Subject: Beginner's camera drone

Hello,

We sell hobby electronics online only. We want a hexacopter with a small Wi-Fi camera, for beginners from 14 years up. We expect to sell 50,000 a year at 79 euros, so please aim at 25 euros ex works.

It ships assembled in our stock tray, so it may be no more than 470 mm across and 97 mm high. Our listing promises 272 g ready to fly. The battery travels by parcel and needs a UN 38.3 report. It must charge from the USB charger we already sell, which suits 7.4 V two-cell lithium packs.

People will fly it indoors and on calm, dry days up to 30 °C. We need 0.13 h (about seven and a half minutes) a charge with the camera on. The camera, 10 g, is the only payload. Hovering should take no more than 40 W, and the handset should reach 100 m. It lands on short grass, so leave 25 mm free underneath. The pilot must be able to tell front from rear at dusk.

Returns are what hurt us. Beginners drift into walls: at 0.5 m/s no propeller should be touched, and a blocked propeller must not burn out its motor. Customers should change a propeller with a small screwdriver, and our returns desk a motor without soldering. The camera comes off by hand. The battery compartment must need a tool, and leave no loose part to lose.

You will know your own makers. We assume the usual for this trade: sheet metal and die casting, turning and milling, plastics moulding with a toolroom, springs and wire parts, board assembly, printing and packing, and agents for motors, cells, connectors and fasteners.

Regards,
Product manager

---

## What the tray leaves for six rotors

Half of 470 mm is 235 mm. I put the rotors 156 mm from the centre, and whatever protects them may reach 76 mm further: 232 mm. In a hexagon the neighbours are also 156 mm apart, so 133 mm propellers pass each other with 23 mm to spare.

My piece list adds up to 307 g, not 272 g: shells 113, battery 40, motors 34, guards 32, the rest 88. I size everything for 307 g, or 51 g (0.50 N) a rotor.

| Choice | Taken | Set aside, and why |
|---|---|---|
| Drive | Brushed motor, geared 64:11 | Same motor driving the propeller directly: 5.2 mN·m / 0.87 mN·m/A = 6 A, and 6² × 0.67 Ω = 24 W of heat in each. Brushless: six three-phase controllers work against the price |
| Airframe | Two star-shaped shells | Hub with six separate arms: six more joints, and wires to cover |
| Protection | 130° arc facing outwards | Full ring: 2.8 times the rim, on a drone already too heavy |
| Pack | 750 mAh | 600 mAh: 0.6 × 0.9 / 5.4 A = 6.0 min |

## Hovering on 40 W

Hover takes about 5.2 mN·m at 6,300 rpm. Through 5.82:1 at 92 % the motor gives 0.97 mN·m and draws 0.97 / 0.87 + 0.18 = 1.3 A. At 7,900 rpm the propeller needs 5.2 × (7,900 / 6,300)² = 8.2 mN·m. The controller's 2.4 A limit allows 10 mN·m.

I estimate 80 g of thrust a rotor at 7.4 V and 74 g at 7.0 V, which is 1.56 and 1.45 times the weight.

One nylon frame holds the motor and both spindle bushes, so a single moulding sets the 11.25 mm gear centres. The bushes' centres are 24.6 mm apart. Lift passes from the shaft's head through the wheel's hub and a steel washer to the lower bush. A clip above the upper bush keeps the spindle in. There is 0.25 mm of play over the washer and 0.25 mm under the clip, because the nylon tower grows with damp and heat.

A motor loses about 2 W. Rotor wash enters slots in its cap, passes between the three fingers of its sleeve and leaves underneath. At an estimated 27 K/W the can runs 54 K above the air, or 84 °C on a 30 °C day. That is too near ABS's softening point, so the frame is PA6.

## Shells that carry everything

The lower shell carries the drives, boards and battery. The upper one closes each arm into a hollow section. Both have 1.0 mm walls. A 0.7 mm wall would save at most 34 g, nearly the whole excess, but the upper shell fills from one gate over about 180 mm, and that path would grow from 180 to 257 wall thicknesses. I keep 1.0 mm here, and with it the mass; several gates must shorten the path so that thinner walls fill, which makes the mould dearer, and the thinner arms must be tested for stiffness.

## Walls and grass

The guard's struts and rim stand about 5 mm outside the blade tips. I estimate 1.7 N/mm at a guard's outermost pad and 12 N before a strut reaches a blade: 12 / √(1,700 × 0.307) = 0.53 m/s. That is for a hit on a pad. Flying forwards, two guards meet a flat wall 30° beside their pads, on bare rim between spokes; how far that bends must still be worked out. PP bends where a more brittle plastic would crack.

Two arched skids, 103 mm apart, hold the belly 46 mm up. The lowest thing beneath is the loop of the camera's lead, at about 30 mm.

## Pack, boards and wires

The pack is bought complete, with its protection board, so that one supplier answers for the transport report. It lies behind the centre and offsets the camera. An XT30 pair, rated 15 A, takes the 14.7 A peak. It is stowed beside the pack and hangs below the belly to be parted. The opened door would come right off and could be lost, so a 62 mm nylon cord ties it to the bay's roof. It lets the door drop 38 mm, clear of the pack, and lies folded above the pack's leads when the door is shut.

The flight board sits in silicone grommets. Its aerial runs 11 mm above it, under the plastic dome. Each arm carries a motor pair and a light pair through notched ribs, each with its own plug. Two red lenses mark the rear and four blue ones the other arms; the front propellers are orange. The lenses face down and are hard to see from above, so each light board has a second diode on top. It shines up a 3 mm pipe of the lens's colour, whose domed end stands 1 mm above the arm's back. Two diodes in series would need about 6 V and fade as the pack empties, so each has its own resistor and takes 5 mA: a light still takes 10 mA.

## Pieces at 50,000 a year

At this volume moulds pay for every plastic piece. All six arms share one gear frame, guard and cover, which keeps the number of moulds down.

| Pieces | Material | Process, and what it asks |
|---|---|---|
| Shells | ABS | Moulded; vents cut along the pull, so no slides |
| Gear frame | PA6 | Moulded; bush seats open at opposite ends |
| Pinion / wheel | PA6 / acetal | Moulded; unlike plastics run together |
| Rotor shaft | Stainless 304 | Headed from wire, then grooved, drilled and ground |
| Propellers, guards, skids | PP | Moulded; propellers in two hands, each with a slide for its screw hole |
| Pod covers, battery door, camera case, lid and holder | ABS | Moulded; notches under hooks and barbs; only the case needs a slide |
| Lenses, light pipes | PC | Moulded |
| Battery pads | Foam | Die cut |
| Three kinds of board | FR4 | Etched and assembled |

Motors, bushes, clips, washers, connectors, screws, door cord, pack and camera module are bought.

## Building it and opening it again

The door's insert and cord, the lights and the belly board go into the lower shell first, then the six finished drives, then the flight board and its plugs. The upper shell, with its six light pipes pressed in, drops over the towers and takes 12 screws from below. Covers, guards, propellers, holder and skids follow, and last the battery and camera.

A propeller comes off with one screw. A motor costs more: six propeller, six guard and twelve shell screws before the upper shell lifts. I accept that at a returns desk, in exchange for a body with few joints.

## Verdicts

Two changes I ask for aren't in the model that follows yet: thinner shells with more gates, and longer guard rims. Both hold up its release, as do the answer on the listing's weight, the pricing of the piece list and a way to keep fingers off the blades.

| Target | Result |
|---|---|
| 470 mm across | Met: 464 × 419 mm |
| 97 mm high | Not shown yet: 96.0 mm nominal over the dome and the guard pads leaves 1.0 mm, against which the scatter of skids, shells and guards must be added up; pads 1 mm taller would leave nothing to spare for moulding scatter |
| 272 g | Missed: about 307 g, and at best 307 − 34 + 7 = 280 g before any bars over and under the blades, as longer guard rims add at least 7 g; may the listing give the true weight? |
| 10 g camera | To be tested in flight; it is included in the 307 g |
| 0.13 h | Missed by 4 %; 0.75 × 0.9 / 5.4 = 0.125 h, which only rounds up to the target; lighter shells must bring hover to 0.75 × 0.9 / 0.13 = 5.2 A; as power goes with mass^1.5, that takes 307 × (5.2 / 5.4)^(2/3) = 299 g, longer guards and such bars included |
| 40 W | To be tested; 5.4 A × 7.4 V = 40 W, with no margin until lighter shells bring hover to 5.2 A, or 38 W |
| 7.4 V charger | To be tested; two cells in series suit it, but its plug must match the pack's XT30 |
| UN 38.3 | To be tested; report due from the pack's supplier |
| 30 °C | To be tested; motor at about 84 °C, and its maker has yet to state its limit |
| 100 m | To be tested |
| 25 mm free underneath | Met: about 30 mm |
| Front and rear at dusk | To be tested; red marks the rear and blue the front, from below through the lenses and from above through the light pipes; with 5 mA a diode, the brightness of both has to be judged at dusk |
| 0.5 m/s into a wall | Missed at corners; on flat walls to be tested, little margin at the pads and none shown yet for the rim between spokes |
| Blocked propeller | To be tested; 2.4 A limit and shutdown depend on firmware |
| Propeller change | Met: one screw |
| Motor without soldering | Met, after 24 screws |
| Camera off by hand | Met: its plug pulls out, then it slides past two sprung barbs |
| Battery behind a tool, no loose part | Met: the captive M2 screw needs a tool and stays in the door, and a cord ties the opened door to the lower shell |
| 25 euros | Not costed; brushed motors, repeated parts and moulds mostly without slides serve it, but the whole piece list must be priced before release |

Known weak spots: a harder knock bends the guard into the blade, and then only the current limit and shutdown protect the motor. A post or a corner can also enter the 70 mm gap between two guards and reach the blades. So can a hand: each rim must grow from 130° to 240°, where neighbours pass 156 − 2 × 74.4 = 7 mm apart, and its spokes, weight and wall sum must be worked out again. From above and below, fingers can still reach the turning blades, and the manual warns of it. A warning doesn't stop a finger: bars over and under the blades must be worked out, with their weight. By estimate a guard also yields at about 15 N pressed up or down on its rim; spokes for twice that would add mass, so this stays open until the longer rims' spokes are sized. The upper shell's gate leaves a small mark on the crown, and each added gate will leave another.

design.py (build123d, millimetres) builds the pieces and their assembly, and ends with product, the parts list, where each made piece names the folder of its shop programs. Its other words: bodies: what moves as one, the first standing still; joins: how the copies of a body hold; joints: a tree, each at 0 in the pose drawn; holds_by: the pair that keeps a setting, or hand, or load; flexible: thin and springy; couples: gears, screws, belts and cables; cables: drawn only; order: each copy with the way it comes from, and how far; show: about six seconds of the product at work; yearly: how many are made in a year; spec: the ratings, loads, sizes and flows of such a product; turn: leaves its place by turning; drives: what moves each axis; tools: tool points with their payload; balances: it walks, flies, swims or balances. Part 1 of 2:

FILE: design.py
"""Hexacopter camera drone: a six-pointed shell, six geared brushed drives, guards, skids and a slide-in camera."""
import functools
import math

from build123d import *


# Body. An arm's own frame has u along the arm, v across it, and z up from the floor.
ARMS = 6
ARM_ANGLE = 360 / ARMS
ROTOR_R = 156
SEAM_Z = 64
WALL = 1.0
DRAFT = 1.0
STAR_R = 152  # the arms end inside their pods
RIDGE = [(30, 88.4), (45, 86.5), (80, 80.2), (110, 75.8), (135, 72.8), (STAR_R, 70.6)]  # radius and height of the back
BELLY_Z, POD_FOOT_Z, POD_TOP_Z = 46, 52, 72
KEEL = [(56, BELLY_Z), (72, 47), (90, 49.4), (108, 51.4), (124, POD_FOOT_Z)]  # radius and height of the underside
# Each line: its radius in the hollow between two arms, then u and half width along the arm.
SEAM_LINE = (57.3, [(58.5, 22), (80, 17), (105, 13.5), (128, 11.3), (143, 12), (157, 15)])
RIDGE_LINE = (45.4, [(49, 14.2), (76, 7.7), (103, 4.6), (128, 2), (143, 1.5), (157, 1.5)])
KEEL_LINE = (49, [(52, 17), (77, 10.5), (104, 7.6), (128, 6), (143, 6.4), (157, 8)])
FLANK_LEAN = {1: 0.4, -1: 0.25}  # straight share of a flank's inset, above and below the seam; the rest is its bulge
DOME_R, DOME_RIM_Z, DOME_EDGE, DOME_TOP_Z = 42.3, 86.8, 2.4, 96
POD_R, NECK_BLEND = 16, 4
POD_SIDE = {1: [(14.4, 68.6), (11.2, POD_TOP_Z)], -1: [(15.2, 57.6), (12.8, POD_FOOT_Z)]}
CAP_R, CAP_LONG, CAP_TOP_Z, CAP_EDGE = 6, 1.8, 81, 1.4
VENT_U, VENT_PITCH, VENT_W, VENT_V = 81, 4.3, 1.2, (11.2, 15.1)
INLET_ANGLES, INLET_W, INLET_R, INLET_SILL_Z = (-48, 0, 48), 2, 3.4, 73  # rotor wash enters each motor cap on its tower side
OUTLET_U, OUTLET_V, OUTLET_L, OUTLET_W = 135, 8.4, 11, 1.8  # and leaves under the neck and through the pod cover

# Gearing
MODULE, PINION_TEETH, WHEEL_TEETH = 0.3, 11, 64
PRESSURE_ANGLE, PROFILE_SHIFT = 20, 0.3
BACKLASH, TIP_CLEARANCE = 0.075, 0.105  # the teeth run free with the centres 0.1 too close, and stay in mesh with them 0.1 too far and the nylon swollen
GEAR_CENTRES = MODULE * (PINION_TEETH + WHEEL_TEETH) / 2
MOTOR_U = ROTOR_R - GEAR_CENTRES

# Screws for plastics and their bosses
SCREW_D, BOARD_SCREW_L, SCREW_SHORT, SCREW_LONG = 1.7, 5, 6, 8
PILOT_D, CLEAR_D, BOSS_D, WELL_D = 1.35, 1.9, 3.8, 3.7
WIDE_CLEAR_D = 2.2  # where the two shells may stray from each other
PEG_D, PEG_HOLE_D = 2, 2.15
SLIDE_PLAY = 0.25  # between mouldings that slide or hook into each other
SHELL_SCREWS = [(58, 74.5), (122, 66)]  # u, and the height at which boss meets well
WELL_FLOOR, PILOT_DEPTH = 1.1, 6.8
RIBS = [(66, 18.1), (116, 10.9)]  # u, and half width over the tabs that locate the upper shell
RIB_T, TAB_H, TAB_W, WIRE_V, NOTCH = 0.95, 1.5, 3.5, 4.9, 2.6

# Drive, in heights above the floor
MOTOR_D, MOTOR_L, MOTOR_SHAFT_D, MOTOR_SHAFT_OUT, MOTOR_Z = 8.5, 20, 1.0, 5, 58.5
PRESS = 0.03  # interference under a knurl, and of plugs
CRUSH, CRUSH_RIBS, SEAT_PLAY = 0.1, 6, 0.12  # motors and bushes flatten the edge of each rib in their seat by CRUSH
FRAME_Z, FRAME_T, FRAME_LUG_V, SLEEVE_D, SLEEVE_TOP_Z, SLEEVE_FLOOR = 61.5, 1.5, 12.6, 11.2, 69, 0.9
FRAME_PEG_V, FRAME_PEG_L = 8.3, 3  # two pegs beside the motor locate the frame, and their seats carry the motor
WINDOW_ANGLES, WINDOW_W = (60, 180, 300), 5.4  # above the plate the sleeve is three fingers, and air reaches the can
BUSH_BORE, BUSH_D, BUSH_L, BUSH_PROUD = 2, 4, 3, 0.2
GEAR_Z, PINION_W, WHEEL_W, WHEEL_STEP, WHEEL_RIM_R, WHEEL_HUB_D, WHEEL_HUB_H = 54, 3.6, 2, 1, 8, 4.8, 4.2
WHEEL_FOOT_D = 5.8  # wider than the shaft's head, to leave room for the gate
PINION_BORE, MOTOR_KNURL_D = MOTOR_SHAFT_D - PRESS, MOTOR_SHAFT_D + 0.06
WASHER_T, END_PLAY = 0.3, 0.25  # play over the washer, and as much under the clip: the nylon tower grows with damp and heat
CLIP_BORE, CLIP_D, CLIP_T, GROOVE_W, CLIP_Z = 1.5, 4, 0.4, 0.45, 86.6  # DIN 6799 1.5 keeps the spindle in its frame
UPPER_BUSH_Z = CLIP_Z - END_PLAY - BUSH_L
LOWER_BUSH_Z = GEAR_Z + WHEEL_HUB_H + WASHER_T + END_PLAY
SHAFT_D, SHAFT_SEAT_D, SHAFT_L, SHAFT_HEAD_D, SHAFT_HEAD_H, SHAFT_HOLE_D = 1.97, 2.02, 37.6, 3.4, 0.8, 1.25
FLAT_Y, FLAT_L = 0.7, 4  # the flat clocks the propeller and the shaft's end stops it, so that their cross holes line up
TOWER_D, TOWER_DRAFT, TOWER_HOLE_D, POD_HOLE_D = 5.9, 0.6, 6.45, 6.9

# Propeller. Rows: radius, leading edge, trailing edge, their drop below the hub's top, thickness.
PROP_Z, HUB_D, HUB_H = 87.2, 6, 5.8
ROOT_ROWS = [(0, 5.2, -5.2, 0.7, 0.7, 2.2), (6, 6.4, -6.6, 0.5, 2.3, 2.0), (12.5, 7.2, -12.2, 0.4, 6, 1.6)]
BLADE_ROWS = [ROOT_ROWS[-1], (30, 6.4, -10.5, 0.4, 4.6, 1.35), (47, 5.4, -8.5, 0.4, 3.3, 1.15), (64.8, 4, -6, 0.4, 2.2, 1.0)]
TIP_ROWS = [BLADE_ROWS[-1], (65.9, 3.5, -5.5, 0.4, 2.1, 1.0), (66.4, 2.4, -4.4, 0.5, 1.8, 1.0)]
BLADE_EDGE, BLADE_CAMBER = 0.5, 0.067
PROP_SCREW_D, PROP_SCREW_L, PROP_SCREW_H, PROP_PILOT_D, PROP_SPOT_D, PROP_SPOT_Y = 1.2, 5, 1.9, 0.95, 2.5, 2.6
PROP_ANGLES = [85, -20, 21, 85, -28, 24]

# Guard, in heights above the pod's top
RIM_R, RIM_W, RIM_Z, RIM_H, RIM_ARC = 73.2, 2.4, 19.3, 4.3, 130
BUMPER_R, BUMPER_W, BUMPER_BELOW, BUMPER_ABOVE, BUMPER_ARC, BUMPER_RAMP = 74.6, 2.8, 1.5, 4.7, 23, 2
SPOKE_ANGLE, SPOKE_H, KNEE_H = 52, 5.8, 4.6  # depth at the hub and at the knee
FLANGE_T, SPOKE_RIB = 1.3, (3, 1.2)  # a side spoke is a T, with its rib underneath: width at the hub and at the knee
STRUT_OUTSIDE = [(66.4, 0), (72, 9), (RIM_R + RIM_W / 2 - 0.1, RIM_Z)]  # from the knee to the rim
STRUT_INSIDE = [(64.8, KNEE_H), (69.7, 10.8), (RIM_R - RIM_W / 2 - 0.2, RIM_Z)]
STRUT_WEB, STRUT_GROOVE_W = 1.5, 1.7  # the side struts are channels, open to the outside
SIDE_SPOKE, MIDDLE_SPOKE = (7, 4.6), (3.6, 2.6)  # width at the hub and at the knee
MIDDLE_LIFT, GUSSET_R = 1.2, 2.5  # the middle spoke is shallower; the struts blend into the rim
GUARD_HUB_R, GUARD_HUB_T, GUARD_COLLAR_T, GUARD_RING_D, GUARD_RING_H, GUARD_FIX_R = 12, 2.4, 1.6, 9.4, 6.5, 8

# Pod cover and lights
POD_MOUTH_R, COVER_R, COVER_T, COVER_SCREW_U, COVER_HOOK_W = 10.25, 12.4, 1.1, 134, 4
LENS_U, LENS_L, LENS_W, LENS_SEAT_Z, LENS_WALL = 90, 28, 7, 56.2, 1.05
LIGHT_Z = LENS_SEAT_Z + LENS_WALL
LIGHT_L, LIGHT_W, LIGHT_T, LIGHT_SCREW_X = 44, 9, 0.8, 18.6
LIGHT_PADS = [(-9.5, -1.1), (-9.5, 1.1)]
PIPE_U, PIPE_D, PIPE_SEAT_Z, PIPE_OUT = 86, 3, 75, 5.4  # light pipes, just inside the blades' reach, show the lights from above

# Battery, bay and door
BAY_L, BAY_W, BAY_Y, BAY_TOP_Z = 60, 34, 14, 67.5
BATTERY_L, BATTERY_W, BATTERY_H, BATTERY_X, BATTERY_Y = 44, 25, 18, 2, 10.5  # two 902540 pouch cells
BATTERY_SPARE = (1.8, 1)  # room for a pack that comes longer or wider; foam takes up the length and the height
FENCE_ROOT, FENCE_LEAN, FENCE_H = 1.8, 2.5, 11  # tapered walls that lead the pack to its place
XT_AT, XT_PINS, XT_H, XT_PLUG_H, XT_CUP = (0, 27.9), [-2.5, 2.5], 9, 16, 2.4  # Amass XT30 on flying leads, stowed beside the pack
LEAD_D, LEAD_SLOT_W, LEAD_SLOT_X = 1.8, 1.6, (25.4, 27.8)  # a slot in the bay's roof grips the drone's two leads
DOOR_T, DOOR_LAP, DOOR_RIB_H, DOOR_SCREW_X, DOOR_HOOK_Y, DOOR_HOOK_W, DOOR_HOOK_L = 1.2, 1.5, 1.5, -33.8, 10, 5, 2.4
LATCH_X, LATCH_W, LATCH_T, LATCH_H, LATCH_BARB = -25, 4, 1.3, 12, 0.6  # two arms hold the door shut without its screw
DOOR_SCREW_D, DOOR_SCREW_L, DOOR_THREAD_L, DOOR_WAIST_D = 2, 8, 3, 1.5  # captive M2: the door opens for every charge
KEEPER_BORE, KEEPER_D, KEEPER_T = 1.6, 4.2, 0.4  # the washer that keeps it in the door
INSERT_D, INSERT_L, INSERT_Z = 3, 4, 49.6  # set from inside, so that the screw draws it onto a shoulder
CORD_AT, CORD_D, CORD_HOLE_D, CORD_KNOT, CORD_RUN = (-26, 3), 1, 1.3, (2.6, 1.6), 19  # ties the opened door to the bay's roof
BATTERY_Z, END_FENCE_X = BELLY_Z + DOOR_RIB_H, BATTERY_X + BATTERY_L / 2 + BATTERY_SPARE[0]
FOAM_L, FOAM_W, FOAM_T, FOAM_CORNER, FOAM_PITCH = 18, 9, 3, 2, 24  # soft polyurethane, squeezed to 2

# Flight board and belly board
BOARD_SIZE, BOARD_T, BOARD_HOLE_AT, BOARD_HOLE_D = 50, 1, 21.5, 2.0
GROMMET_BORE, GROMMET_HOLE_D, GROMMET_D, GROMMET_FLANGE, GROMMET_SQUEEZED = 3, 4, 6, 1.5, 1.3  # rubber under, over and inside each corner of the board
POST_D, POST_TOP_Z, PILLAR_D, COLLAR_D = 6, 72.7, 4.4, 6  # a screw's collar seats on the post's spigot, and sets the grommet's squeeze
BOARD_CORNER, SMALL_BOARD_CORNER = 2, 1.5
BOARD_Z = POST_TOP_Z + GROMMET_SQUEEZED
BOARD_TOP_Z = BOARD_Z + BOARD_T
SPIGOT_TOP_Z = BOARD_TOP_Z + GROMMET_SQUEEZED
BOARD_HOLES = [(i * BOARD_HOLE_AT, j * BOARD_HOLE_AT) for i in (1, -1) for j in (1, -1)]
MOTOR_SOCKETS = [(20.5, -9, 90), (12.5, 20.5, 180), (-4.5, 20.5, 180), (-20.5, 9, 270), (-12.5, -20.5, 0), (4.5, -20.5, 0)]  # x, y, turn
LIGHT_SOCKETS = [(22, -1, 90), (5, 22, 180), (-12.5, 22, 180), (-22, 1, 270), (-5, -22, 0), (12.5, -22, 0)]
BELLY_SOCKET = (-21.5, -11, 270)
PH_PINS, PH_HOLE_D, PH_H, PH_PLUG_H = [-3, -1, 1, 3], 0.75, 6, 8  # JST PH, four ways at 2 mm
XH_PINS, XH_HOLE_D, XH_H, XH_PLUG_H = [-1.25, 1.25], 1.0, 7, 9.8  # JST XH, two ways at 2.5 mm
PICO_PINS, PICO_HOLE_D, PICO_H, PICO_PLUG_H = [-0.625, 0.625], 0.5, 4.2, 5.7  # Molex PicoBlade, two ways at 1.25 mm
LEAD_HOLES, LEAD_HOLE_D = [(21.5, 8.5), (21.5, 13.5)], 1.4  # plus and minus
AERIAL_AT, AERIAL_D, WIRE_HOLE_D = (1.6, 18.2), 0.8, 0.9
BELLY_BOARD_L, BELLY_BOARD_W, BELLY_BOARD_Y, BELLY_BOARD_Z, BELLY_SCREW_X = 60, 10, -11.5, 51.5, 14
SWITCH_X, SWITCH_PINS, SWITCH_TRAVEL, SWITCH_H = 23.5, [-2.5, 0, 2.5], 2, 3.5
KK_X, KK_PINS, KK_HOLE_D, KK_BASE_H, KK_PLUG_H = -24.5, [-2.54, 0, 2.54], 1.19, 3.2, 16  # Molex KK 254, three ways; the camera's plug stands out of the belly
BELLY_PADS = [-3.3, -1.1, 1.1, 3.3]

# Skids
SKID_X, SKID_W, SKID_H, SKID_HALF, SKID_ARCH, SKID_ARCH_HALF, SKID_LEG_T = 51.5, 5.4, 3, 36, 7, 27, 2.3
SKID_FOOT_Y, SKID_FOOT_T, SKID_SCREW_X, SKID_PEG_X, SKID_KNEE_X = 38, 2.5, 25.5, 20.8, 29
SKID_BOW = (41, 24)

# Camera, in heights from the underside of its lid
CAMERA_Y, CAMERA_L, CAMERA_W, CAMERA_H, NOSE_W, NOSE_L, NOSE_RING = -28, 36, 25, 9, 11, 6, 0.8
CASE_WALL, LID_T, LID_LAP = 1.15, 1.1, 1.5
LEAD_NOTCH_W, LEAD_NOTCH_H, LEAD_GRIP = 4, 4.4, 0.5
CAMERA_Z = BELLY_Z - SLIDE_PLAY - LID_T
CAMERA_SCREWS, MODULE_Z, MODULE_T = [(-6.8, -9), (6.8, 9)], -6.3, 0.8
OBJECTIVE_D, OBJECTIVE_Z = 5, -4.2
HOLDER_T, HOLDER_WALL, HOLDER_BARB, HOLDER_RAMP, HOLDER_SCREW = 2.8, 1.6, 1, 35, (18.6, -29)
STOP_PIN, STOP_PIN_D, STOP_TRAVEL = (14.9, -47), 1.5, 1.3  # a pin on each latch arm runs in a slot of the belly
RAIL_LEAD, FLANGE_LEAD = (3, 0.95), (1.5, 0.5)  # length and height of the lead-ins

UP = (Align.CENTER, Align.CENTER, Align.MIN)
DOWN = (Align.CENTER, Align.CENTER, Align.MAX)


def tan(degrees):
    return math.tan(math.radians(degrees))


def polar(r, degrees):
    return r * math.cos(math.radians(degrees)), r * math.sin(math.radians(degrees))


def arm(k):
    return Rot(0, 0, k * ARM_ANGLE)


def round_the_star(shape):
    return [arm(k) * shape for k in range(ARMS)]


def height_on(profile, r):
    """Height of RIDGE or KEEL at a radius."""
    r = min(max(r, profile[0][0]), profile[-1][0])
    return next(z0 + (z1 - z0) * (r - r0) / (r1 - r0) for (r0, z0), (r1, z1) in zip(profile, profile[1:]) if r <= r1)


def post(d, z0, z1, at=(0, 0), draft=DRAFT):
    """A drafted boss or core pin, d across at its free end z1, growing towards its root z0."""
    high = abs(z1 - z0)
    plane = Plane((*at, z0), x_dir=(1, 0, 0), z_dir=(0, 0, 1 if z1 > z0 else -1))
    return Solid.make_cone(d / 2 + high * tan(draft), d / 2, high, plane) if draft else Solid.make_cylinder(d / 2, high, plane)


def pad(outline, z0, z1, draft=DRAFT):
    """A sketch of lines and arcs raised from z0 to z1, narrowing by the draft."""
    face = outline.faces()[0]
    if not draft:
        return Solid.extrude(Pos(0, 0, z0) * face, (0, 0, z1 - z0))
    rim = face.outer_wire()
    top = rim.offset_2d(-abs(z1 - z0) * tan(draft), kind=Kind.INTERSECTION)
    return Solid.make_loft([Pos(0, 0, z0) * rim, Pos(0, 0, z1) * top], ruled=True)


def block(x0, x1, y0, y1, z0, z1, r=0.0, draft=DRAFT):
    """A drafted block with corner radius r; the sizes hold at its root z0."""
    rims = []
    for z, less in ((z0, 0), (z1, abs(z1 - z0) * tan(draft))):
        with BuildSketch(Plane.XY.offset(z), mode=Mode.PRIVATE) as s:
            with Locations(((x0 + x1) / 2, (y0 + y1) / 2)):
                w, h = abs(x1 - x0) - 2 * less, abs(y1 - y0) - 2 * less
                RectangleRounded(w, h, r - less) if r else Rectangle(w, h)
        rims.append(s.sketch.faces()[0].outer_wire())
    return Solid.make_loft(rims, ruled=True)


# ---------------------------------------------------------------- skin

def flank_point(side, station, f):
    """A point of the flank, f of the way from the seam to the ridge (side 1) or the keel (side -1)."""
    ends = []
    for hollow, line in (SEAM_LINE, RIDGE_LINE if side > 0 else KEEL_LINE):
        ends.append(Vector(polar(hollow, ARM_ANGLE / 2) if station == 0 else line[station - 1]))
    seam, crease = ends
    rise = height_on(RIDGE if side > 0 else KEEL, crease.length) - SEAM_Z
    inset = FLANK_LEAN[side] * f + (1 - FLANK_LEAN[side]) * f ** 3
    return (seam + (crease - seam) * inset + Vector(0, 0, SEAM_Z + rise * f)).rotate(Axis.Z, -ARM_ANGLE / 2)


def hollow_between_arms(side, depth):
    """The air between two arms: their flanks, lofted through six lines and moved into the shell by depth."""
    spacing = [0, 12, 36, 62, 87, 102, 116]

    def line(points):
        both = [Vector(p.X, -p.Y, p.Z) for p in points[:0:-1]] + points
        return Edge.make_spline(both, parameters=[-s for s in spacing[:0:-1]] + spacing)

    rails = []
    for f in (-0.15, 0.15, 0.45, 0.72, 0.95, 1.15):
        points = [flank_point(side, i, f) for i in range(len(spacing))]
        curve = line(points).geom_adaptor()
        along = [Vector(curve.DN(s, 1)) for s in spacing]
        across = [flank_point(side, i, f + 0.01) - p for i, p in enumerate(points)]
        rails.append(Wire([line([p + t.cross(a).normalized() * (side * depth) for p, t, a in zip(points, along, across)])]))
    return Solid.extrude(Shell.make_loft(rails).faces()[0], (STAR_R, 0, 0)).rotate(Axis.Z, ARM_ANGLE / 2)


def pod(side, depth):
    (r1, z1), (r2, z2) = POD_SIDE[side]
    with BuildPart(mode=Mode.PRIVATE) as p:
        with BuildSketch(Plane.XZ):
            with BuildLine():
                ThreePointArc((POD_R - depth, SEAM_Z), (r1 - 0.95 * depth, z1 - side * 0.35 * depth), (r2 - 0.6 * depth, z2 - side * depth))
                Polyline((r2 - 0.6 * depth, z2 - side * depth), (0, z2 - side * depth), (0, SEAM_Z), (POD_R - depth, SEAM_Z))
            make_face()
        revolve(axis=Axis.Z)
    return Pos(ROTOR_R, 0) * p.part


def motor_cap(depth):
    r = CAP_R - depth
    with BuildPart(mode=Mode.PRIVATE) as p:
        with BuildSketch(Plane.XY.offset(SEAM_Z + 1)):
            with Locations((MOTOR_U - CAP_LONG / 2, 0)):
                SlotCenterToCenter(CAP_LONG, 2 * r + 0.3)
        extrude(amount=CAP_TOP_Z - depth - SEAM_Z - 1, taper=DRAFT)
        fillet(p.edges().group_by(Axis.Z)[-1], CAP_EDGE - depth)
    return p.part


def is_neck(edge):
    """The crease in which an arm's flank runs into its pod."""
    at = edge.position_at(0.5)
    u, v, z = at.rotate(Axis.Z, -ARM_ANGLE * round(math.degrees(math.atan2(at.Y, at.X)) / ARM_ANGLE))
    return edge.geom_type == GeomType.BSPLINE and edge.length > 3 and abs(v) > CAP_R and abs(z - SEAM_Z) > 0.5 and math.hypot(u - ROTOR_R, v) < POD_R


@functools.cache
def skin(side, depth=0.0):
    """The solid body above (side 1) or below (side -1) the seam, its surface moved in by depth."""
    with BuildPart(mode=Mode.PRIVATE) as p:
        with BuildSketch(Plane.XZ):
            with BuildLine():
                if side > 0:
                    rim, knee = (DOME_R - depth, DOME_RIM_Z - depth), (DOME_R - DOME_EDGE - 0.5 * depth, DOME_RIM_Z + DOME_EDGE - depth)
                    crown = DOME_TOP_Z - depth
                    TangentArc((0, crown), knee, tangent=(1, 0))
                    RadiusArc(knee, rim, 2 * DOME_EDGE)
                    Spline(rim, *[(r, z - depth) for r, z in RIDGE[2:]])
                    Polyline((STAR_R, RIDGE[-1][1] - depth), (STAR_R, SEAM_Z), (0, SEAM_Z), (0, crown))
                else:
                    keel = [(r, z + depth) for r, z in KEEL]
                    Spline(*keel, tangents=((1, 0), (1, 0)))
                    Polyline(keel[-1], (STAR_R, keel[-1][1]), (STAR_R, SEAM_Z), (0, SEAM_Z), (0, keel[0][1]), keel[0])
            make_face()
        revolve(axis=Axis.Z)
        hollows = round_the_star(hollow_between_arms(side, depth))
        add(hollows[::2], mode=Mode.SUBTRACT)
        add(hollows[1::2], mode=Mode.SUBTRACT)
        add(round_the_star(pod(side, depth) + motor_cap(depth) if side > 0 else pod(side, depth)))
        if not depth:
            fillet(p.edges().filter_by(is_neck), NECK_BLEND)
    return p.part


# ---------------------------------------------------------------- shells

def mirrored(points):
    return [(i * x, y) for x, y in points for i in (1, -1)]


def slot(length, width, at=(0, 0), turn=0):
    with BuildSketch(mode=Mode.PRIVATE) as s:
        with Locations(at):
            SlotOverall(length, width, rotation=turn)
    return s.sketch


def vent(u, sign):
    """A slot through a flank, cut along the pull."""
    v = sign * sum(VENT_V) / 2
    return pad(slot(VENT_V[1] - VENT_V[0] + 0.6, VENT_W, (u, v), 90), SEAM_Z + 2, RIDGE[2][1] + 2, 0)


def inlets():
    """Slots through the tower side of a motor cap, cut along the pull."""
    outline = slot(CAP_R + 2 - INLET_R, INLET_W, ((CAP_R + 2 + INLET_R) / 2, 0))
    return [Pos(MOTOR_U, 0) * Rot(0, 0, turn) * pad(outline, CAP_TOP_Z + 1, INLET_SILL_Z) for turn in INLET_ANGLES]


def make_upper_shell():
    bosses = [post(BOSS_D, height_on(RIDGE, u) + 1, z, (u, 0)).cut(post(PILOT_D, z, z + PILOT_DEPTH, (u, 0), 0)) for u, z in SHELL_SCREWS]
    bosses.append(post(PIPE_D + 2, height_on(RIDGE, PIPE_U) + 1, PIPE_SEAT_Z, (PIPE_U, 0)))
    room = skin(1, WALL).cut(*[copy for boss in bosses for copy in round_the_star(boss)])
    # pod top: shaft tower, guard screw and guard pegs
    top = [((0, 0), POD_HOLE_D), ((GUARD_FIX_R, 0), WIDE_CLEAR_D), *[(polar(GUARD_FIX_R, s * SPOKE_ANGLE), PEG_HOLE_D) for s in (1, -1)]]
    holes = [post(d, POD_TOP_Z - 2 * WALL, POD_TOP_Z + 1, (ROTOR_R + x, y), 0) for (x, y), d in top]
    holes += [vent(VENT_U + i * VENT_PITCH, sign) for i in (-1, 0, 1) for sign in (1, -1)] + inlets()
    holes.append(ribbed_seat(PIPE_D, PIPE_SEAT_Z, height_on(RIDGE, PIPE_U) + 1, (PIPE_U, 0)))
    with BuildPart() as shell:
        add(skin(1))
        add(room, mode=Mode.SUBTRACT)
        add([copy for hole in holes for copy in round_the_star(hole)], mode=Mode.SUBTRACT)
    return shell.part


def rib_tabs(u, half):
    """The ends of a cross rib rise above the seam, with a lead-in, and locate the upper shell."""
    tabs = []
    for s in (1, -1):
        rims = [Wire.make_polygon([(u + i * t / 2, s * v, z) for i, v in ((1, v0), (1, v1), (-1, v1), (-1, v0))])
                for z, t, v0, v1 in ((SEAM_Z, RIB_T, half - TAB_W, half), (SEAM_Z + TAB_H, RIB_T - 0.04, half - TAB_W + 0.2, half - 0.7))]
        tabs.append(Solid.make_loft(rims, ruled=True))
    return tabs


def bay(grow):
    """The battery bay, grown by a wall or part of one. Its +x end is open for the door's hooks."""
    return block(-BAY_L / 2 - grow, BAY_L / 2 - 0.5 * bool(grow), BAY_Y - BAY_W / 2 - grow, BAY_Y + BAY_W / 2 + grow, BELLY_Z, BAY_TOP_Z + grow)


def fence(length, at, turn):
    """A wall that hangs from the bay's roof and thins towards its round-ended tip."""
    rims = [slot(length, t, at, turn).faces()[0].outer_wire() for t in (FENCE_ROOT, FENCE_ROOT - 2 * FENCE_H * tan(FENCE_LEAN))]
    return Solid.make_loft([Pos(0, 0, BAY_TOP_Z) * rims[0], Pos(0, 0, BAY_TOP_Z - FENCE_H) * rims[1]], ruled=True)


def latch_slots():
    """They come down through the bay's side walls, and leave the ledges on which the door's arms catch."""
    half = LATCH_W / 2 + 1
    return [block(LATCH_X - half, LATCH_X + half, BAY_Y + s * (BAY_W / 2 - 1.2), BAY_Y + s * (BAY_W / 2 + 2), BAY_TOP_Z + 2, BELLY_Z + LATCH_H) for s in (1, -1)]


def well(u, z, grow):
    """The hollow in which a shell screw lies, grown by a wall or part of one."""
    root = height_on(KEEL, u) + (0.55 if grow == WALL else -1)
    return post(WELL_D + 2 * grow, root, z - WELL_FLOOR * (1 - grow / WALL), (u, 0), 0.6)


def pillars(grow):
    """The hollows under the two board posts that don't stand on the bay, grown by a wall or part of one."""
    root = BELLY_Z + (WALL / 2 if grow == WALL else -1)
    return [post(PILLAR_D + 2 * grow, root, BAY_TOP_Z + grow, (x, y), 0.6) for x, y in BOARD_HOLES if y < 0]


SKID_SCREWS = mirrored([(SKID_SCREW_X, SKID_FOOT_Y), (SKID_SCREW_X, -SKID_FOOT_Y)])
SKID_PEGS = mirrored([(SKID_PEG_X, SKID_FOOT_Y), (SKID_PEG_X, -SKID_FOOT_Y)])
BELLY_BOARD_SCREWS = mirrored([(BELLY_SCREW_X, BELLY_BOARD_Y)])
LIGHT_SCREWS_U = [LENS_U - LIGHT_SCREW_X, LENS_U + LIGHT_SCREW_X]


def make_lower_shell():
    floor, pod_floor = BELLY_Z + WALL / 2, POD_FOOT_Z + WALL / 2
    # what runs into the sloping walls of an arm: cross ribs, lens seat, seats of the gear frame
    walled = [pad(slot(LENS_L + 2 * WALL, LENS_W + 2 * WALL, (LENS_U, 0)), LENS_SEAT_Z, BELLY_Z, -DRAFT)]
    for u, half in RIBS:
        rib = block(u - RIB_T / 2, u + RIB_T / 2, -half - 3, half + 3, SEAM_Z, BELLY_Z, draft=-0.6)
        walled.append(rib.cut(*[block(u - 2, u + 2, s * WIRE_V - NOTCH / 2, s * WIRE_V + NOTCH / 2, SEAM_Z + 1, SEAM_Z - NOTCH, draft=2) for s in (1, -1)]))
    walled += [pad(slot(2 * BOSS_D, BOSS_D, (ROTOR_R, s * (FRAME_LUG_V + BOSS_D / 2)), 90), FRAME_Z, POD_FOOT_Z, -0.6) for s in (1, -1)]
    walled += [post(BOSS_D, POD_FOOT_Z, FRAME_Z, (MOTOR_U, s * FRAME_PEG_V), 0.6) for s in (1, -1)]
    room = skin(-1, WALL).cut(*[copy for feature in walled for copy in round_the_star(feature)])

    in_arm = [well(u, z, WALL) for u, z in SHELL_SCREWS] + [tab for u, half in RIBS for tab in rib_tabs(u, half)]
    in_arm += [post(BOSS_D, pod_floor, POD_FOOT_Z + 6, (COVER_SCREW_U, 0))]
    in_arm += [post(BOSS_D, height_on(KEEL, u) + WALL / 2, LIGHT_Z, (u, 0)) for u in LIGHT_SCREWS_U]
    from_below, insert = SKID_SCREWS + mirrored([HOLDER_SCREW]), (DOOR_SCREW_X, BAY_Y)
    in_belly = [bay(WALL), *[post(BOSS_D, floor, BELLY_Z + 6.5, at) for at in from_below], *[post(BOSS_D, floor, BELLY_BOARD_Z, at) for at in BELLY_BOARD_SCREWS]]
    in_belly += [post(2 * INSERT_D, floor, INSERT_Z + INSERT_L, insert), *pillars(WALL)]
    in_belly += [block(LEAD_SLOT_X[0] - 3, BAY_L / 2 - 0.9, XT_AT[1] - 2.1, XT_AT[1] + 2.1, BAY_TOP_Z + WALL / 2, BAY_TOP_Z + 4, 1)]  # cheeks of the leads' grip
    in_belly += [post(POST_D, BAY_TOP_Z + WALL / 2, POST_TOP_Z, at, 0.6).fuse(post(GROMMET_BORE - 0.1, POST_TOP_Z, SPIGOT_TOP_Z, at, 0.6)) for at in BOARD_HOLES]

    arm_holes = [well(u, z, 0).fuse(post(CLEAR_D, z - 2, z + 1, (u, 0), 0)) for u, z in SHELL_SCREWS]
    arm_holes += [pad(slot(LENS_L, LENS_W, (LENS_U, 0)), LENS_SEAT_Z, BELLY_Z, 0.6),
                  *[post(PILOT_D, LIGHT_Z, max(LIGHT_Z - PILOT_DEPTH, height_on(KEEL, u) + WALL), (u, 0), 0) for u in LIGHT_SCREWS_U],
                  post(PILOT_D, POD_FOOT_Z - 1, POD_FOOT_Z + 7, (COVER_SCREW_U, 0), 0),
                  post(2 * POD_MOUTH_R, POD_FOOT_Z - 1, POD_FOOT_Z + 2, (ROTOR_R, 0), 0),
                  *[post(PILOT_D, FRAME_Z, FRAME_Z + FRAME_T - SCREW_SHORT - 0.6, (ROTOR_R, s * FRAME_LUG_V), 0) for s in (1, -1)]]
    arm_holes += [post(PEG_HOLE_D, FRAME_Z, FRAME_Z - FRAME_PEG_L - 1.5, (MOTOR_U, s * FRAME_PEG_V), 0) for s in (1, -1)]
    arm_holes += [pad(slot(OUTLET_L, OUTLET_W, (OUTLET_U, s * OUTLET_V)), POD_FOOT_Z - 1, FRAME_Z, 0) for s in (1, -1)]
    fences = [fence(24, (BATTERY_X, BATTERY_Y + (BATTERY_W + BATTERY_SPARE[1] + FENCE_ROOT) / 2), 0), fence(10, (BATTERY_X - (BATTERY_L + FENCE_ROOT) / 2, BATTERY_Y - 4), 90),
              fence(FOAM_L + FENCE_ROOT, (END_FENCE_X + FENCE_ROOT / 2, BATTERY_Y), 90)]
    belly_holes = [bay(0).cut(*fences), *pillars(0), *latch_slots(), post(CORD_HOLE_D, BAY_TOP_Z - 1, BAY_TOP_Z + 2, CORD_AT, 0),
                   pad(slot(8, LEAD_SLOT_W, (LEAD_SLOT_X[0] - LEAD_D / 2 + 4, XT_AT[1])), BAY_TOP_Z - 1, BAY_TOP_Z + 5, 0),
                   post(INSERT_D - PRESS, INSERT_Z, INSERT_Z + INSERT_L + 1, insert, 0).fuse(post(DOOR_SCREW_D + 0.4, BELLY_Z, INSERT_Z, insert, 0),
                                                                                           post(KEEPER_D + 0.3, BELLY_Z - 1, BELLY_Z + KEEPER_T + 0.2, insert, 0)),
                   *[pad(slot(STOP_PIN_D + STOP_TRAVEL + 0.6, STOP_PIN_D + 0.6, at), BELLY_Z - 1, BELLY_Z + 2, 0) for at in mirrored([(STOP_PIN[0] + STOP_TRAVEL / 2 - 0.3, STOP_PIN[1])])],
                   *[post(PILOT_D, BELLY_Z - 1, BELLY_Z + 7, at, 0) for at in from_below],
                   *[post(PEG_HOLE_D, BELLY_Z - 1, BELLY_Z + 2, at, 0) for at in SKID_PEGS],
                   *[post(PILOT_D, BELLY_BOARD_Z, BELLY_BOARD_Z + BOARD_T - BOARD_SCREW_L - 0.55, at, 0) for at in BELLY_BOARD_SCREWS],
                   *[post(PILOT_D, SPIGOT_TOP_Z, SPIGOT_TOP_Z - SCREW_SHORT - 0.6, at, 0) for at in BOARD_HOLES]]
    windows = [((SWITCH_X, BELLY_BOARD_Y), 5.2, 2.6), ((KK_X, BELLY_BOARD_Y), 9.4, 7.4)]
    with BuildPart() as shell:
        add(skin(-1))
        add(room, mode=Mode.SUBTRACT)
        add([copy for feature in in_arm for copy in round_the_star(feature)] + in_belly)
        add([copy for hole in arm_holes for copy in round_the_star(hole)] + belly_holes, mode=Mode.SUBTRACT)
        add([block(x - w / 2, x + w / 2, y - h / 2, y + h / 2, BELLY_Z - 1, BELLY_Z + 2, 0.8, 0) for (x, y), w, h in windows], mode=Mode.SUBTRACT)
    return shell.part


# ---------------------------------------------------------------- drive

def ribbed_seat(d, mouth, floor, at=(0, 0), draft=0):
    """The room for a bush or a motor: a loose bore with straight, pointed crush ribs and a lead-in."""
    grip = d - 2 * CRUSH
    wedge = Face(Wire.make_polygon([(grip / 2, 0), (grip / 2 + 1, -tan(30)), (grip / 2 + 1, tan(30))]))
    ribs = [Pos(*at) * Rot(0, 0, k * 360 / CRUSH_RIBS) * pad(wedge, mouth, floor, 0) for k in range(CRUSH_RIBS)]
    lead = math.copysign(d / 8, floor - mouth)
    return post(d + SEAT_PLAY, mouth, floor, at, draft).cut(*ribs).fuse(post(grip - 0.1, mouth, mouth + lead, at, 25))


def make_gear_frame():
    """Origin on the rotor axis, at the face that lies on the lower shell's seats."""
    motor, screw = (-GEAR_CENTRES, 0), (GUARD_FIX_R, 0)
    foot, top = LOWER_BUSH_Z + BUSH_PROUD - FRAME_Z, UPPER_BUSH_Z + BUSH_L - BUSH_PROUD - FRAME_Z
    seat, sleeve_top, boss_top = MOTOR_Z - FRAME_Z, SLEEVE_TOP_Z - FRAME_Z, POD_TOP_Z - WALL - FRAME_Z
    bush_depth = BUSH_L - BUSH_PROUD
    with BuildPart() as frame:
        add(pad(slot(2 * FRAME_LUG_V + BOSS_D, BOSS_D, turn=90), 0, FRAME_T))
        add(pad(slot(GEAR_CENTRES + GUARD_FIX_R + 5, 5, ((GUARD_FIX_R - GEAR_CENTRES) / 2, 0)), 0, FRAME_T))
        add(pad(slot(2 * FRAME_PEG_V + BOSS_D - 0.4, BOSS_D - 0.4, motor, 90), 0, FRAME_T))
        for s in (1, -1):
            peg = (-GEAR_CENTRES, s * FRAME_PEG_V)
            add([post(PEG_D, 0, 0.8 - FRAME_PEG_L, peg, 0.6), post(PEG_D - 1.6 * tan(25), 0.8 - FRAME_PEG_L, -FRAME_PEG_L, peg, 25)])
        add([post(TOWER_D, 0, top, draft=TOWER_DRAFT), post(TOWER_D + 2 * (top + foot) * tan(TOWER_DRAFT), 0, foot, draft=TOWER_DRAFT)])
        add([post(SLEEVE_D, 0, sleeve_top, motor), post(SLEEVE_D + 2 * (sleeve_top + seat - SLEEVE_FLOOR) * tan(DRAFT), 0, seat - SLEEVE_FLOOR, motor)])
        add(post(BOSS_D, 0, boss_top, screw))
        add(block(-GEAR_CENTRES, GUARD_FIX_R, -0.55, 0.55, FRAME_T, sleeve_top - 1, draft=0.6))  # web
        add([ribbed_seat(MOTOR_D, sleeve_top, seat, motor, 0.6), post(4.8, seat - 2, seat, motor, 0)], mode=Mode.SUBTRACT)
        window = block(1, SLEEVE_D / 2 + 1, -WINDOW_W / 2, WINDOW_W / 2, sleeve_top + 1, FRAME_T)
        add([Pos(*motor) * Rot(0, 0, turn) * window for turn in WINDOW_ANGLES], mode=Mode.SUBTRACT)
        add([ribbed_seat(BUSH_D, foot, foot + bush_depth), ribbed_seat(BUSH_D, top, top - bush_depth), post(2.4, top, foot, draft=0.55)], mode=Mode.SUBTRACT)
        add([post(PILOT_D, boss_top, FRAME_T, screw, 0), *[post(CLEAR_D, 0, FRAME_T, (0, s * FRAME_LUG_V), 0) for s in (1, -1)]], mode=Mode.SUBTRACT)
    return frame.part


def gear_outline(teeth, shift):
    """Involute teeth, one of them on +x."""
    pitch = MODULE * teeth / 2
    base, tip, root = pitch * math.cos(math.radians(PRESSURE_ANGLE)), pitch + MODULE * (1 + shift), pitch - MODULE * (1 - shift) - TIP_CLEARANCE
    thick = MODULE * (math.pi / 2 + 2 * shift * tan(PRESSURE_ANGLE)) - BACKLASH / 2

    def half_angle(r):
        a, a0 = math.acos(min(base / r, 1)), math.radians(PRESSURE_ANGLE)
        return math.degrees(thick / (2 * pitch) + math.tan(a0) - a0 - math.tan(a) + a)

    start = max(base, root)
    radii = [start, (start + tip) / 2, tip]
    tooth = [Edge.make_line(polar(tip, -half_angle(tip)), polar(tip, half_angle(tip))), Edge.make_line(polar(root, half_angle(root)), polar(root, 360 / teeth - half_angle(root)))]
    for sign in (-1, 1):
        tooth.append(Edge.make_three_point_arc(*[polar(r, sign * half_angle(r)) for r in radii]))
        if root < start:
            tooth.append(Edge.make_line(polar(root, sign * half_angle(root)), polar(start, sign * half_angle(start))))
    return Face(Wire.combine([edge.rotate(Axis.Z, 360 * k / teeth) for k in range(teeth) for edge in tooth])[0])


def make_pinion():
    with BuildPart() as pinion:
        extrude(gear_outline(PINION_TEETH, PROFILE_SHIFT), PINION_W, dir=(0, 0, 1))
        add([post(PINION_BORE, 0, PINION_W, draft=0), post(PINION_BORE, PINION_W, PINION_W - 0.3, draft=30)], mode=Mode.SUBTRACT)
    return pinion.part


def make_gear_wheel():
    """Origin at the hub's face on the shaft's head."""
    low, high = WHEEL_STEP, WHEEL_STEP + WHEEL_W
    with BuildPart() as wheel:
        extrude(Pos(0, 0, low) * gear_outline(WHEEL_TEETH, -PROFILE_SHIFT), WHEEL_W, dir=(0, 0, 1))
        add([post(2 * WHEEL_RIM_R, low, low + 0.5, draft=10), post(2 * WHEEL_RIM_R, high, high - 0.5, draft=10)], mode=Mode.SUBTRACT)
        middle = (low + high) / 2
        add([post(WHEEL_HUB_D, middle, WHEEL_HUB_H), post(WHEEL_FOOT_D, middle, 0)])
        with PolarLocations(5.2, 6):
            Cylinder(1.6, WHEEL_HUB_H, align=UP, mode=Mode.SUBTRACT)
        add([post(SHAFT_SEAT_D - PRESS, 0, WHEEL_HUB_H, draft=0), post(SHAFT_SEAT_D - PRESS, 0, 0.4, draft=35)], mode=Mode.SUBTRACT)
    return wheel.part


SHAFT_HOLE_Z, GROOVE_Z = PROP_Z + PROP_SCREW_H - GEAR_Z, CLIP_Z - GEAR_Z


def make_rotor_shaft():
    """Origin under the wheel, on the head."""
    with BuildPart() as shaft:
        Cylinder(SHAFT_D / 2, SHAFT_L, align=UP)
        chamfer(shaft.edges().sort_by(Axis.Z)[-1], 0.3)
        Cylinder(SHAFT_SEAT_D / 2, WHEEL_HUB_H, align=UP)  # the wheel's seat; its knurl is rolled but not drawn
        Cylinder(SHAFT_HEAD_D / 2, SHAFT_HEAD_H, align=DOWN)
        chamfer(shaft.edges().sort_by(Axis.Z)[0], 0.25)
        with BuildSketch(Plane.XY.offset(GROOVE_Z)):
            Circle(SHAFT_D)
            Circle(CLIP_BORE / 2, mode=Mode.SUBTRACT)
        extrude(amount=GROOVE_W, mode=Mode.SUBTRACT)
        with Locations((0, FLAT_Y, SHAFT_L)):
            Box(SHAFT_D, SHAFT_D, FLAT_L, align=(Align.CENTER, Align.MIN, Align.MAX), mode=Mode.SUBTRACT)
        with Locations((0, 0, SHAFT_HOLE_Z)):
            Cylinder(SHAFT_HOLE_D / 2, 2 * SHAFT_D, rotation=(90, 0, 0), mode=Mode.SUBTRACT)
    return shaft.part


def blade_lines(row):
    """Trailing edge, middle and leading edge of a row, on the blade's back and on its face."""
    x, lead, trail, lead_drop, trail_drop, thick = row
    crest = min(HUB_H - (lead_drop + trail_drop) / 2 + BLADE_CAMBER * (lead - trail), HUB_H - 0.15)
    back = [Vector(x, trail, HUB_H - trail_drop), Vector(x, (lead + trail) / 2, crest), Vector(x, lead, HUB_H - lead_drop)]
    return back, [p - Vector(0, 0, t) for p, t in zip(back, (BLADE_EDGE, thick, BLADE_EDGE))]


def blade_section(row):
    back, face = blade_lines(row)
    return Wire([Edge.make_spline(back, parameters=[0, 1, 2]), Edge.make_line(back[2], face[2]), Edge.make_spline(face[::-1], parameters=[0, 1, 2]), Edge.make_line(face[0], back[0])])


def opposite(rows):
    return [(-x, -trail, -lead, trail_drop, lead_drop, thick) for x, lead, trail, lead_drop, trail_drop, thick in rows[::-1]]


PROP_STRETCHES = [opposite(TIP_ROWS), opposite(BLADE_ROWS), opposite(ROOT_ROWS[1:]) + ROOT_ROWS, BLADE_ROWS, TIP_ROWS]


def prop_screw_hole():
    across = Plane((0, 0, PROP_SCREW_H), x_dir=(1, 0, 0), z_dir=(0, 1, 0))
    return across * post(PROP_PILOT_D, -HUB_D, HUB_D, draft=0).fuse(post(PROP_SPOT_D, HUB_D, PROP_SPOT_Y, draft=0))


def prop_bore():
    """A D-shaped bore, with a lead-in at its mouth and a ramp onto its flat."""
    depth, flat = GEAR_Z + SHAFT_L - PROP_Z, FLAT_Y + 0.03
    start = depth - FLAT_L + 0.1
    key = Face(Wire.make_polygon([(-2, y, z) for y, z in ((flat + 0.4, start), (flat, start + 0.5), (flat, depth), (flat + 0.4, depth))]))
    return post(BUSH_BORE, 0, depth, draft=0).cut(Solid.extrude(key, (4, 0, 0))).fuse(post(BUSH_BORE, 0, 0.3, draft=40))


def make_propeller_ccw():
    with BuildPart() as prop:
        for rows in PROP_STRETCHES:
            add(Solid.make_loft([blade_section(row) for row in rows]))
        add([post(HUB_D, HUB_H - 1.2, 0), post(2.4, HUB_H - 1.2, HUB_H, draft=25)])
        add([prop_bore(), prop_screw_hole()], mode=Mode.SUBTRACT)
    return prop.part


def make_propeller_cw():
    with BuildPart() as prop:
        add(mirror(make_propeller_ccw(), Plane.YZ, mode=Mode.PRIVATE))
    return prop.part


KNEE_R = STRUT_INSIDE[0][0]


def strip(half, draft):
    """A wall as high as the guard, that widens upward by the draft; half: radius and half width at the spokes' top, along +x."""
    wide, narrow = (RIM_Z + RIM_H, -2) if draft > 0 else (-2, RIM_Z + RIM_H)
    more = (wide - SPOKE_H) * tan(draft)
    plan = Face(Wire.make_polygon([(x, -y - more, wide) for x, y in half] + [(x, y + more, wide) for x, y in half[::-1]]))
    left, right = (Solid.extrude(plan, (0, s * (wide - narrow) * tan(draft), narrow - wide)) for s in (1, -1))
    return left & right


def under_flange():
    """The room under a spoke's flange, on both sides of its rib."""
    r0, r1 = GUARD_HUB_R + 1, KNEE_R - 2
    with BuildPart(mode=Mode.PRIVATE) as room:
        with BuildSketch(Plane.XZ):
            Polygon((r0, -1), (r1 + 1, -1), (r1, KNEE_H - FLANGE_T), (r0 + 1, SPOKE_H - FLANGE_T), align=None)
        extrude(amount=SIDE_SPOKE[0], both=True)
        add(strip([(GUARD_HUB_R, SPOKE_RIB[0] / 2), (KNEE_R, SPOKE_RIB[1] / 2)], 0.6), mode=Mode.SUBTRACT)
    return room.part


def strut_groove():
    """The hollow of a side strut's channel: it follows the strut's inside, and runs out under the rim."""
    (r0, z0), (r1, z1), (r2, z2) = STRUT_INSIDE
    floor = [(r0 + STRUT_WEB / 2, z0 - STRUT_WEB), (r1 + STRUT_WEB, z1 - STRUT_WEB / 2), (r2 + STRUT_WEB, z2 - 2)]
    with BuildPart(mode=Mode.PRIVATE) as groove:
        with BuildSketch(Plane.XZ):
            with BuildLine():
                ThreePointArc(*floor)
                Polyline(floor[-1], (r2 + 4, z2 - 1), (r2 + 4, -1), (r0, -1), floor[0])
            make_face()
        extrude(amount=STRUT_GROOVE_W, both=True)
        add(strip([(r0 - 1, STRUT_GROOVE_W / 2), (r2 + 5, STRUT_GROOVE_W / 2)], -0.6), mode=Mode.INTERSECT)
    return groove.part


def spoke(widths):
    """A spoke and its strut along +x, from the hub's collar to the two gussets under the rim."""
    root, knee = (w / 2 for w in widths)
    collar = GUARD_HUB_R - GUARD_COLLAR_T + 0.3
    with BuildPart(mode=Mode.PRIVATE) as p:
        with BuildSketch(Plane.XZ):
            with BuildLine():
                ThreePointArc(*STRUT_OUTSIDE)
                Polyline(STRUT_OUTSIDE[-1], (RIM_R - RIM_W / 4, RIM_Z + 2), STRUT_INSIDE[-1])
                ThreePointArc(*STRUT_INSIDE)
                Polyline(STRUT_INSIDE[0], (collar, SPOKE_H), (collar, 0), STRUT_OUTSIDE[0])
            make_face()
        extrude(amount=widths[0], both=True)
        add(strip([(collar - 1, root), (KNEE_R + 3, knee), (RIM_R + RIM_W, knee)], 0.6), mode=Mode.INTERSECT)
        with BuildSketch(Plane.YZ.offset(RIM_R - 0.25)):
            with Locations((0, RIM_Z + 0.2)):
                Rectangle(2 * (knee + GUSSET_R), GUSSET_R + 0.2, align=(Align.CENTER, Align.MAX))
            with Locations(*mirrored([(knee + GUSSET_R + 0.05, RIM_Z - GUSSET_R - 0.05)])):
                Circle(GUSSET_R, mode=Mode.SUBTRACT)
        extrude(amount=RIM_W / 3, both=True)
    return p.part


def arc_band(r, arc, levels, ramp=0):
    """A band round the rotor with round ends; levels: height and width. The last level is shorter by ramp degrees at each end."""
    rims = []
    for z, w in levels:
        end = arc / 2 - (ramp if z == levels[-1][0] else 0)
        with BuildSketch(Plane.XY.offset(z), mode=Mode.PRIVATE) as s:
            SlotArc(Edge.make_three_point_arc(polar(r, -end), (r, 0), polar(r, end)), w)
        rims.append(s.sketch.faces()[0].outer_wire())
    return Solid.make_loft(rims, ruled=True)

def make_guard():
    """Origin on the rotor axis, at the face that lies on the pod."""
    side = spoke(SIDE_SPOKE) - under_flange() - strut_groove()
    with BuildPart() as guard:
        add(spoke(MIDDLE_SPOKE))
        with BuildSketch(Plane.XZ):
            Polygon((GUARD_HUB_R + 1, 0), (RIM_R, 0), (RIM_R, MIDDLE_LIFT), (2 * GUARD_HUB_R, MIDDLE_LIFT), align=None)
        extrude(amount=MIDDLE_SPOKE[0], both=True, mode=Mode.SUBTRACT)
        add([Rot(0, 0, s * SPOKE_ANGLE) * side for s in (1, -1)])
        add(arc_band(RIM_R, RIM_ARC, [(RIM_Z, RIM_W), (RIM_Z + RIM_H - 0.7, RIM_W - 0.2), (RIM_Z + RIM_H, RIM_W - 1.3)]))
        add(arc_band(BUMPER_R, BUMPER_ARC, [(RIM_Z - BUMPER_BELOW, BUMPER_W - 1), (RIM_Z, BUMPER_W), (RIM_Z + BUMPER_ABOVE, BUMPER_W - 1)], BUMPER_RAMP))
        # hub: a fan between the spokes, a collar round its edge, the ring round the tower, a cup for the screw, three ribs and two pegs
        hub_arc = 2 * (SPOKE_ANGLE + 20)
        with BuildSketch(mode=Mode.PRIVATE) as fan:
            with BuildLine():
                r = GUARD_HUB_R - GUARD_COLLAR_T / 2
                ends = [polar(r, s * hub_arc / 2) for s in (1, -1)]
                ThreePointArc(ends[0], (r, 0), ends[1])
                Polyline(ends[1], (0, 0), ends[0])
            make_face()
        add(pad(fan.sketch, 0, GUARD_HUB_T, 0))
        add(arc_band(r, hub_arc, [(0, GUARD_COLLAR_T), (GUARD_RING_H, GUARD_COLLAR_T - 0.3)]))
        add([post(GUARD_RING_D, 0, GUARD_RING_H), post(WELL_D + 2.6, 0, GUARD_RING_H - 0.3, (GUARD_FIX_R, 0))])
        add([Rot(0, 0, s * SPOKE_ANGLE) * block(0, r, -1, 1, 0, SPOKE_H) for s in (1, -1)] + [block(0, r, -2.2, 2.2, 0, SPOKE_H)])
        add([post(PEG_D - 0.15, 0, -2.5, polar(GUARD_FIX_R, s * SPOKE_ANGLE), 1.5) for s in (1, -1)])
        add([post(TOWER_HOLE_D, GUARD_RING_H, 0, draft=0.6), post(WELL_D, GUARD_RING_H, GUARD_HUB_T, (GUARD_FIX_R, 0)), post(CLEAR_D, 0, GUARD_HUB_T, (GUARD_FIX_R, 0), 0)], mode=Mode.SUBTRACT)
    return guard.part


COVER_HOOK_X, COVER_HOOK_Z = [POD_MOUTH_R + x for x in (-1.55, -0.4, 1.15)], WALL + SLIDE_PLAY  # back, throat and tip of the hook


def make_pod_cover():
    """Origin on the rotor axis, at the face that lies on the pod's foot."""
    screw, spigot_r = (COVER_SCREW_U - ROTOR_R, 0), POD_MOUTH_R - 0.15
    with BuildPart() as cover:
        add([post(2 * COVER_R - 0.8, 0, -COVER_T, draft=20), pad(slot(20, 8, (screw[0] + 6.5, 0)), 0, -COVER_T, 20)])
        add(Rot(0, 0, 180) * arc_band(spigot_r - 0.55, 130, [(0, 1.1), (0.7, 0.9)]))
        add(block(COVER_HOOK_X[1], COVER_R + 1, -COVER_HOOK_W / 2 - 0.6, COVER_HOOK_W / 2 + 0.6, -COVER_T, 0, draft=0), mode=Mode.SUBTRACT)
        with BuildSketch(Plane.XZ):
            (x0, x1, x2), top = COVER_HOOK_X, COVER_HOOK_Z + 1
            Polygon((x0, 0), (x1, 0), (x1, COVER_HOOK_Z), (x2, COVER_HOOK_Z), (x2 - 0.1, top), (x0 + 0.2, top), align=None)
        extrude(amount=COVER_HOOK_W / 2, both=True)
        with BuildSketch(Plane.XY.offset(-COVER_T)):
            with PolarLocations(5.6, 6, 30):
                SlotOverall(4.6, 2.8)
            Circle(1.5)
            with Locations(screw):
                Circle(CLEAR_D / 2)
        extrude(amount=COVER_T, mode=Mode.SUBTRACT)
    return cover.part


def make_light_lens():
    """Origin in the middle of the flange's underside. The bottom follows the arm's keel."""
    ends = [height_on(KEEL, LENS_U + s * LENS_L / 2) - 1.2 - LENS_SEAT_Z for s in (-1, 1)]
    slope = math.degrees(math.atan2(ends[1] - ends[0], LENS_L))

    def tub(less, top):
        bottom = Plane(Pos(0, 0, sum(ends) / 2 + less) * Rot(0, -slope, 0))
        return pad(slot(LENS_L - 0.3 - 2 * less, LENS_W - 0.3 - 2 * less), top, ends[0] - 1).split(bottom, Keep.TOP)

    with BuildPart() as lens:
        add(tub(0, 0))
        fillet(lens.faces().sort_by(Axis.Z)[0].edges(), 1.3)
        add(pad(slot(LENS_L + 2 * WALL, LENS_W + 2 * WALL), 0, LENS_WALL))
        add(tub(LENS_WALL, LENS_WALL), mode=Mode.SUBTRACT)
    return lens.part


def make_light_pipe():
    """Origin at the collar's face, on its boss in the upper shell. The foot ends just over the diode on the light board."""
    foot = LIGHT_Z + LIGHT_T + 1.4 - PIPE_SEAT_Z
    with BuildPart() as pipe:
        add(post(PIPE_D - 0.05, 0, PIPE_OUT, draft=0.3))
        fillet(pipe.edges().sort_by(Axis.Z)[-1], 1.1)
        add([post(PIPE_D + 1.6, 0, -1), post(PIPE_D - 0.3, 0, foot, draft=0.6)])
    return pipe.part


# ---------------------------------------------------------------- belly

SKID_LINE = [(SKID_KNEE_X, BELLY_Z - SKID_FOOT_T), SKID_BOW, (SKID_X - SKID_W / 2 - 0.4, 0)]  # inner side of a leg


def runner_line(z, reach):
    """The runner from the side, at height z over its heels: flat at both ends, arched between."""
    arch = [(SKID_ARCH_HALF * i / 2, z + SKID_ARCH * math.cos(i * math.pi / 4) ** 2) for i in range(-2, 3)]
    return [Edge.make_line((-reach, z), arch[0]), Edge.make_spline(arch, [(1, 0), (1, 0)]), Edge.make_line(arch[-1], (reach, z))]


def skid_leg(s):
    (x0, z0), (x1, z1), (x2, _) = SKID_LINE
    heel, foot_y, bottom_y = SKID_PEG_X - 3.4, s * SKID_FOOT_Y, s * (SKID_HALF - 5.5)

    def plan(z):
        d = z * tan(0.6)
        spine = [(heel + d, foot_y, 3.6), (x0, foot_y, 3.6), (SKID_X + 2, bottom_y, 2.7)]
        with BuildSketch(Plane.XY.offset(z), mode=Mode.PRIVATE) as sketch:
            Polygon(*[(x, y - w + d) for x, y, w in spine], *[(x, y + w - d) for x, y, w in spine[::-1]], align=None)
            fillet(sketch.vertices().filter_by(lambda v: v.X < heel + 1), 3 - d)
        return sketch.sketch.faces()[0].outer_wire()

    with BuildPart(mode=Mode.PRIVATE) as leg:
        with BuildSketch(Plane.XZ):
            with BuildLine():
                ThreePointArc(*SKID_LINE)
                Line((x2, 0), (x2 + SKID_LEG_T, 0))
                ThreePointArc((x2 + SKID_LEG_T, 0), (x1 + SKID_LEG_T, z1 + 0.8), (x0 + 1.4, BELLY_Z))
                Polyline((x0 + 1.4, BELLY_Z), (heel - 1, BELLY_Z), (heel - 1, z0), (x0, z0))
            make_face()
        extrude(amount=SKID_FOOT_Y + 5, both=True)
        add(Solid.make_loft([plan(0), plan(BELLY_Z)], ruled=True), mode=Mode.INTERSECT)
        add(post(PEG_D - 0.15, BELLY_Z, BELLY_Z + 2, (SKID_PEG_X, foot_y), 2))
        add(post(CLEAR_D, z0, BELLY_Z, (SKID_SCREW_X, foot_y), 0), mode=Mode.SUBTRACT)
    return leg.part


def make_skid():
    """Origin on the floor under the body's centre: an arched runner, two bowed legs and two feet."""
    reach = SKID_HALF + 1
    with BuildPart() as skid:
        with BuildSketch(Plane.YZ.offset(SKID_X)):
            with BuildLine():
                add(runner_line(0, reach) + runner_line(SKID_H, reach))
                for s in (1, -1):
                    Line((s * reach, 0), (s * reach, SKID_H))
            make_face()
        extrude(amount=SKID_W, both=True)
        add(pad(slot(2 * SKID_HALF, SKID_W, (SKID_X, 0), 90), 0, SKID_ARCH + SKID_H + 1), mode=Mode.INTERSECT)
        add([skid_leg(1), skid_leg(-1)])
    return skid.part


DOOR_END_X, DOOR_HOOK_Z = BAY_L / 2 - 0.2, WALL + SLIDE_PLAY
LATCH_Y = BAY_W / 2 - LATCH_H * tan(DRAFT) - 0.1  # an arm's outer face, just inside the wall at its ledge


def under_barb():
    """The room under a latch's barb, down through a notch in the door's edge."""
    side = [(LATCH_Y - 0.15, -DOOR_T), (LATCH_Y, LATCH_H), (LATCH_Y + 0.1 + LATCH_BARB, LATCH_H + 0.1 + LATCH_BARB), (BAY_W / 2 + DOOR_LAP + 1, LATCH_H + 0.1 + LATCH_BARB), (BAY_W / 2 + DOOR_LAP + 1, -DOOR_T)]
    half = LATCH_W / 2 + 0.3
    room = Solid.extrude(Face(Wire.make_polygon([(LATCH_X - half, y, z) for y, z in side])), (2 * half, 0, 0))
    return [room, room.mirror(Plane.XZ)]
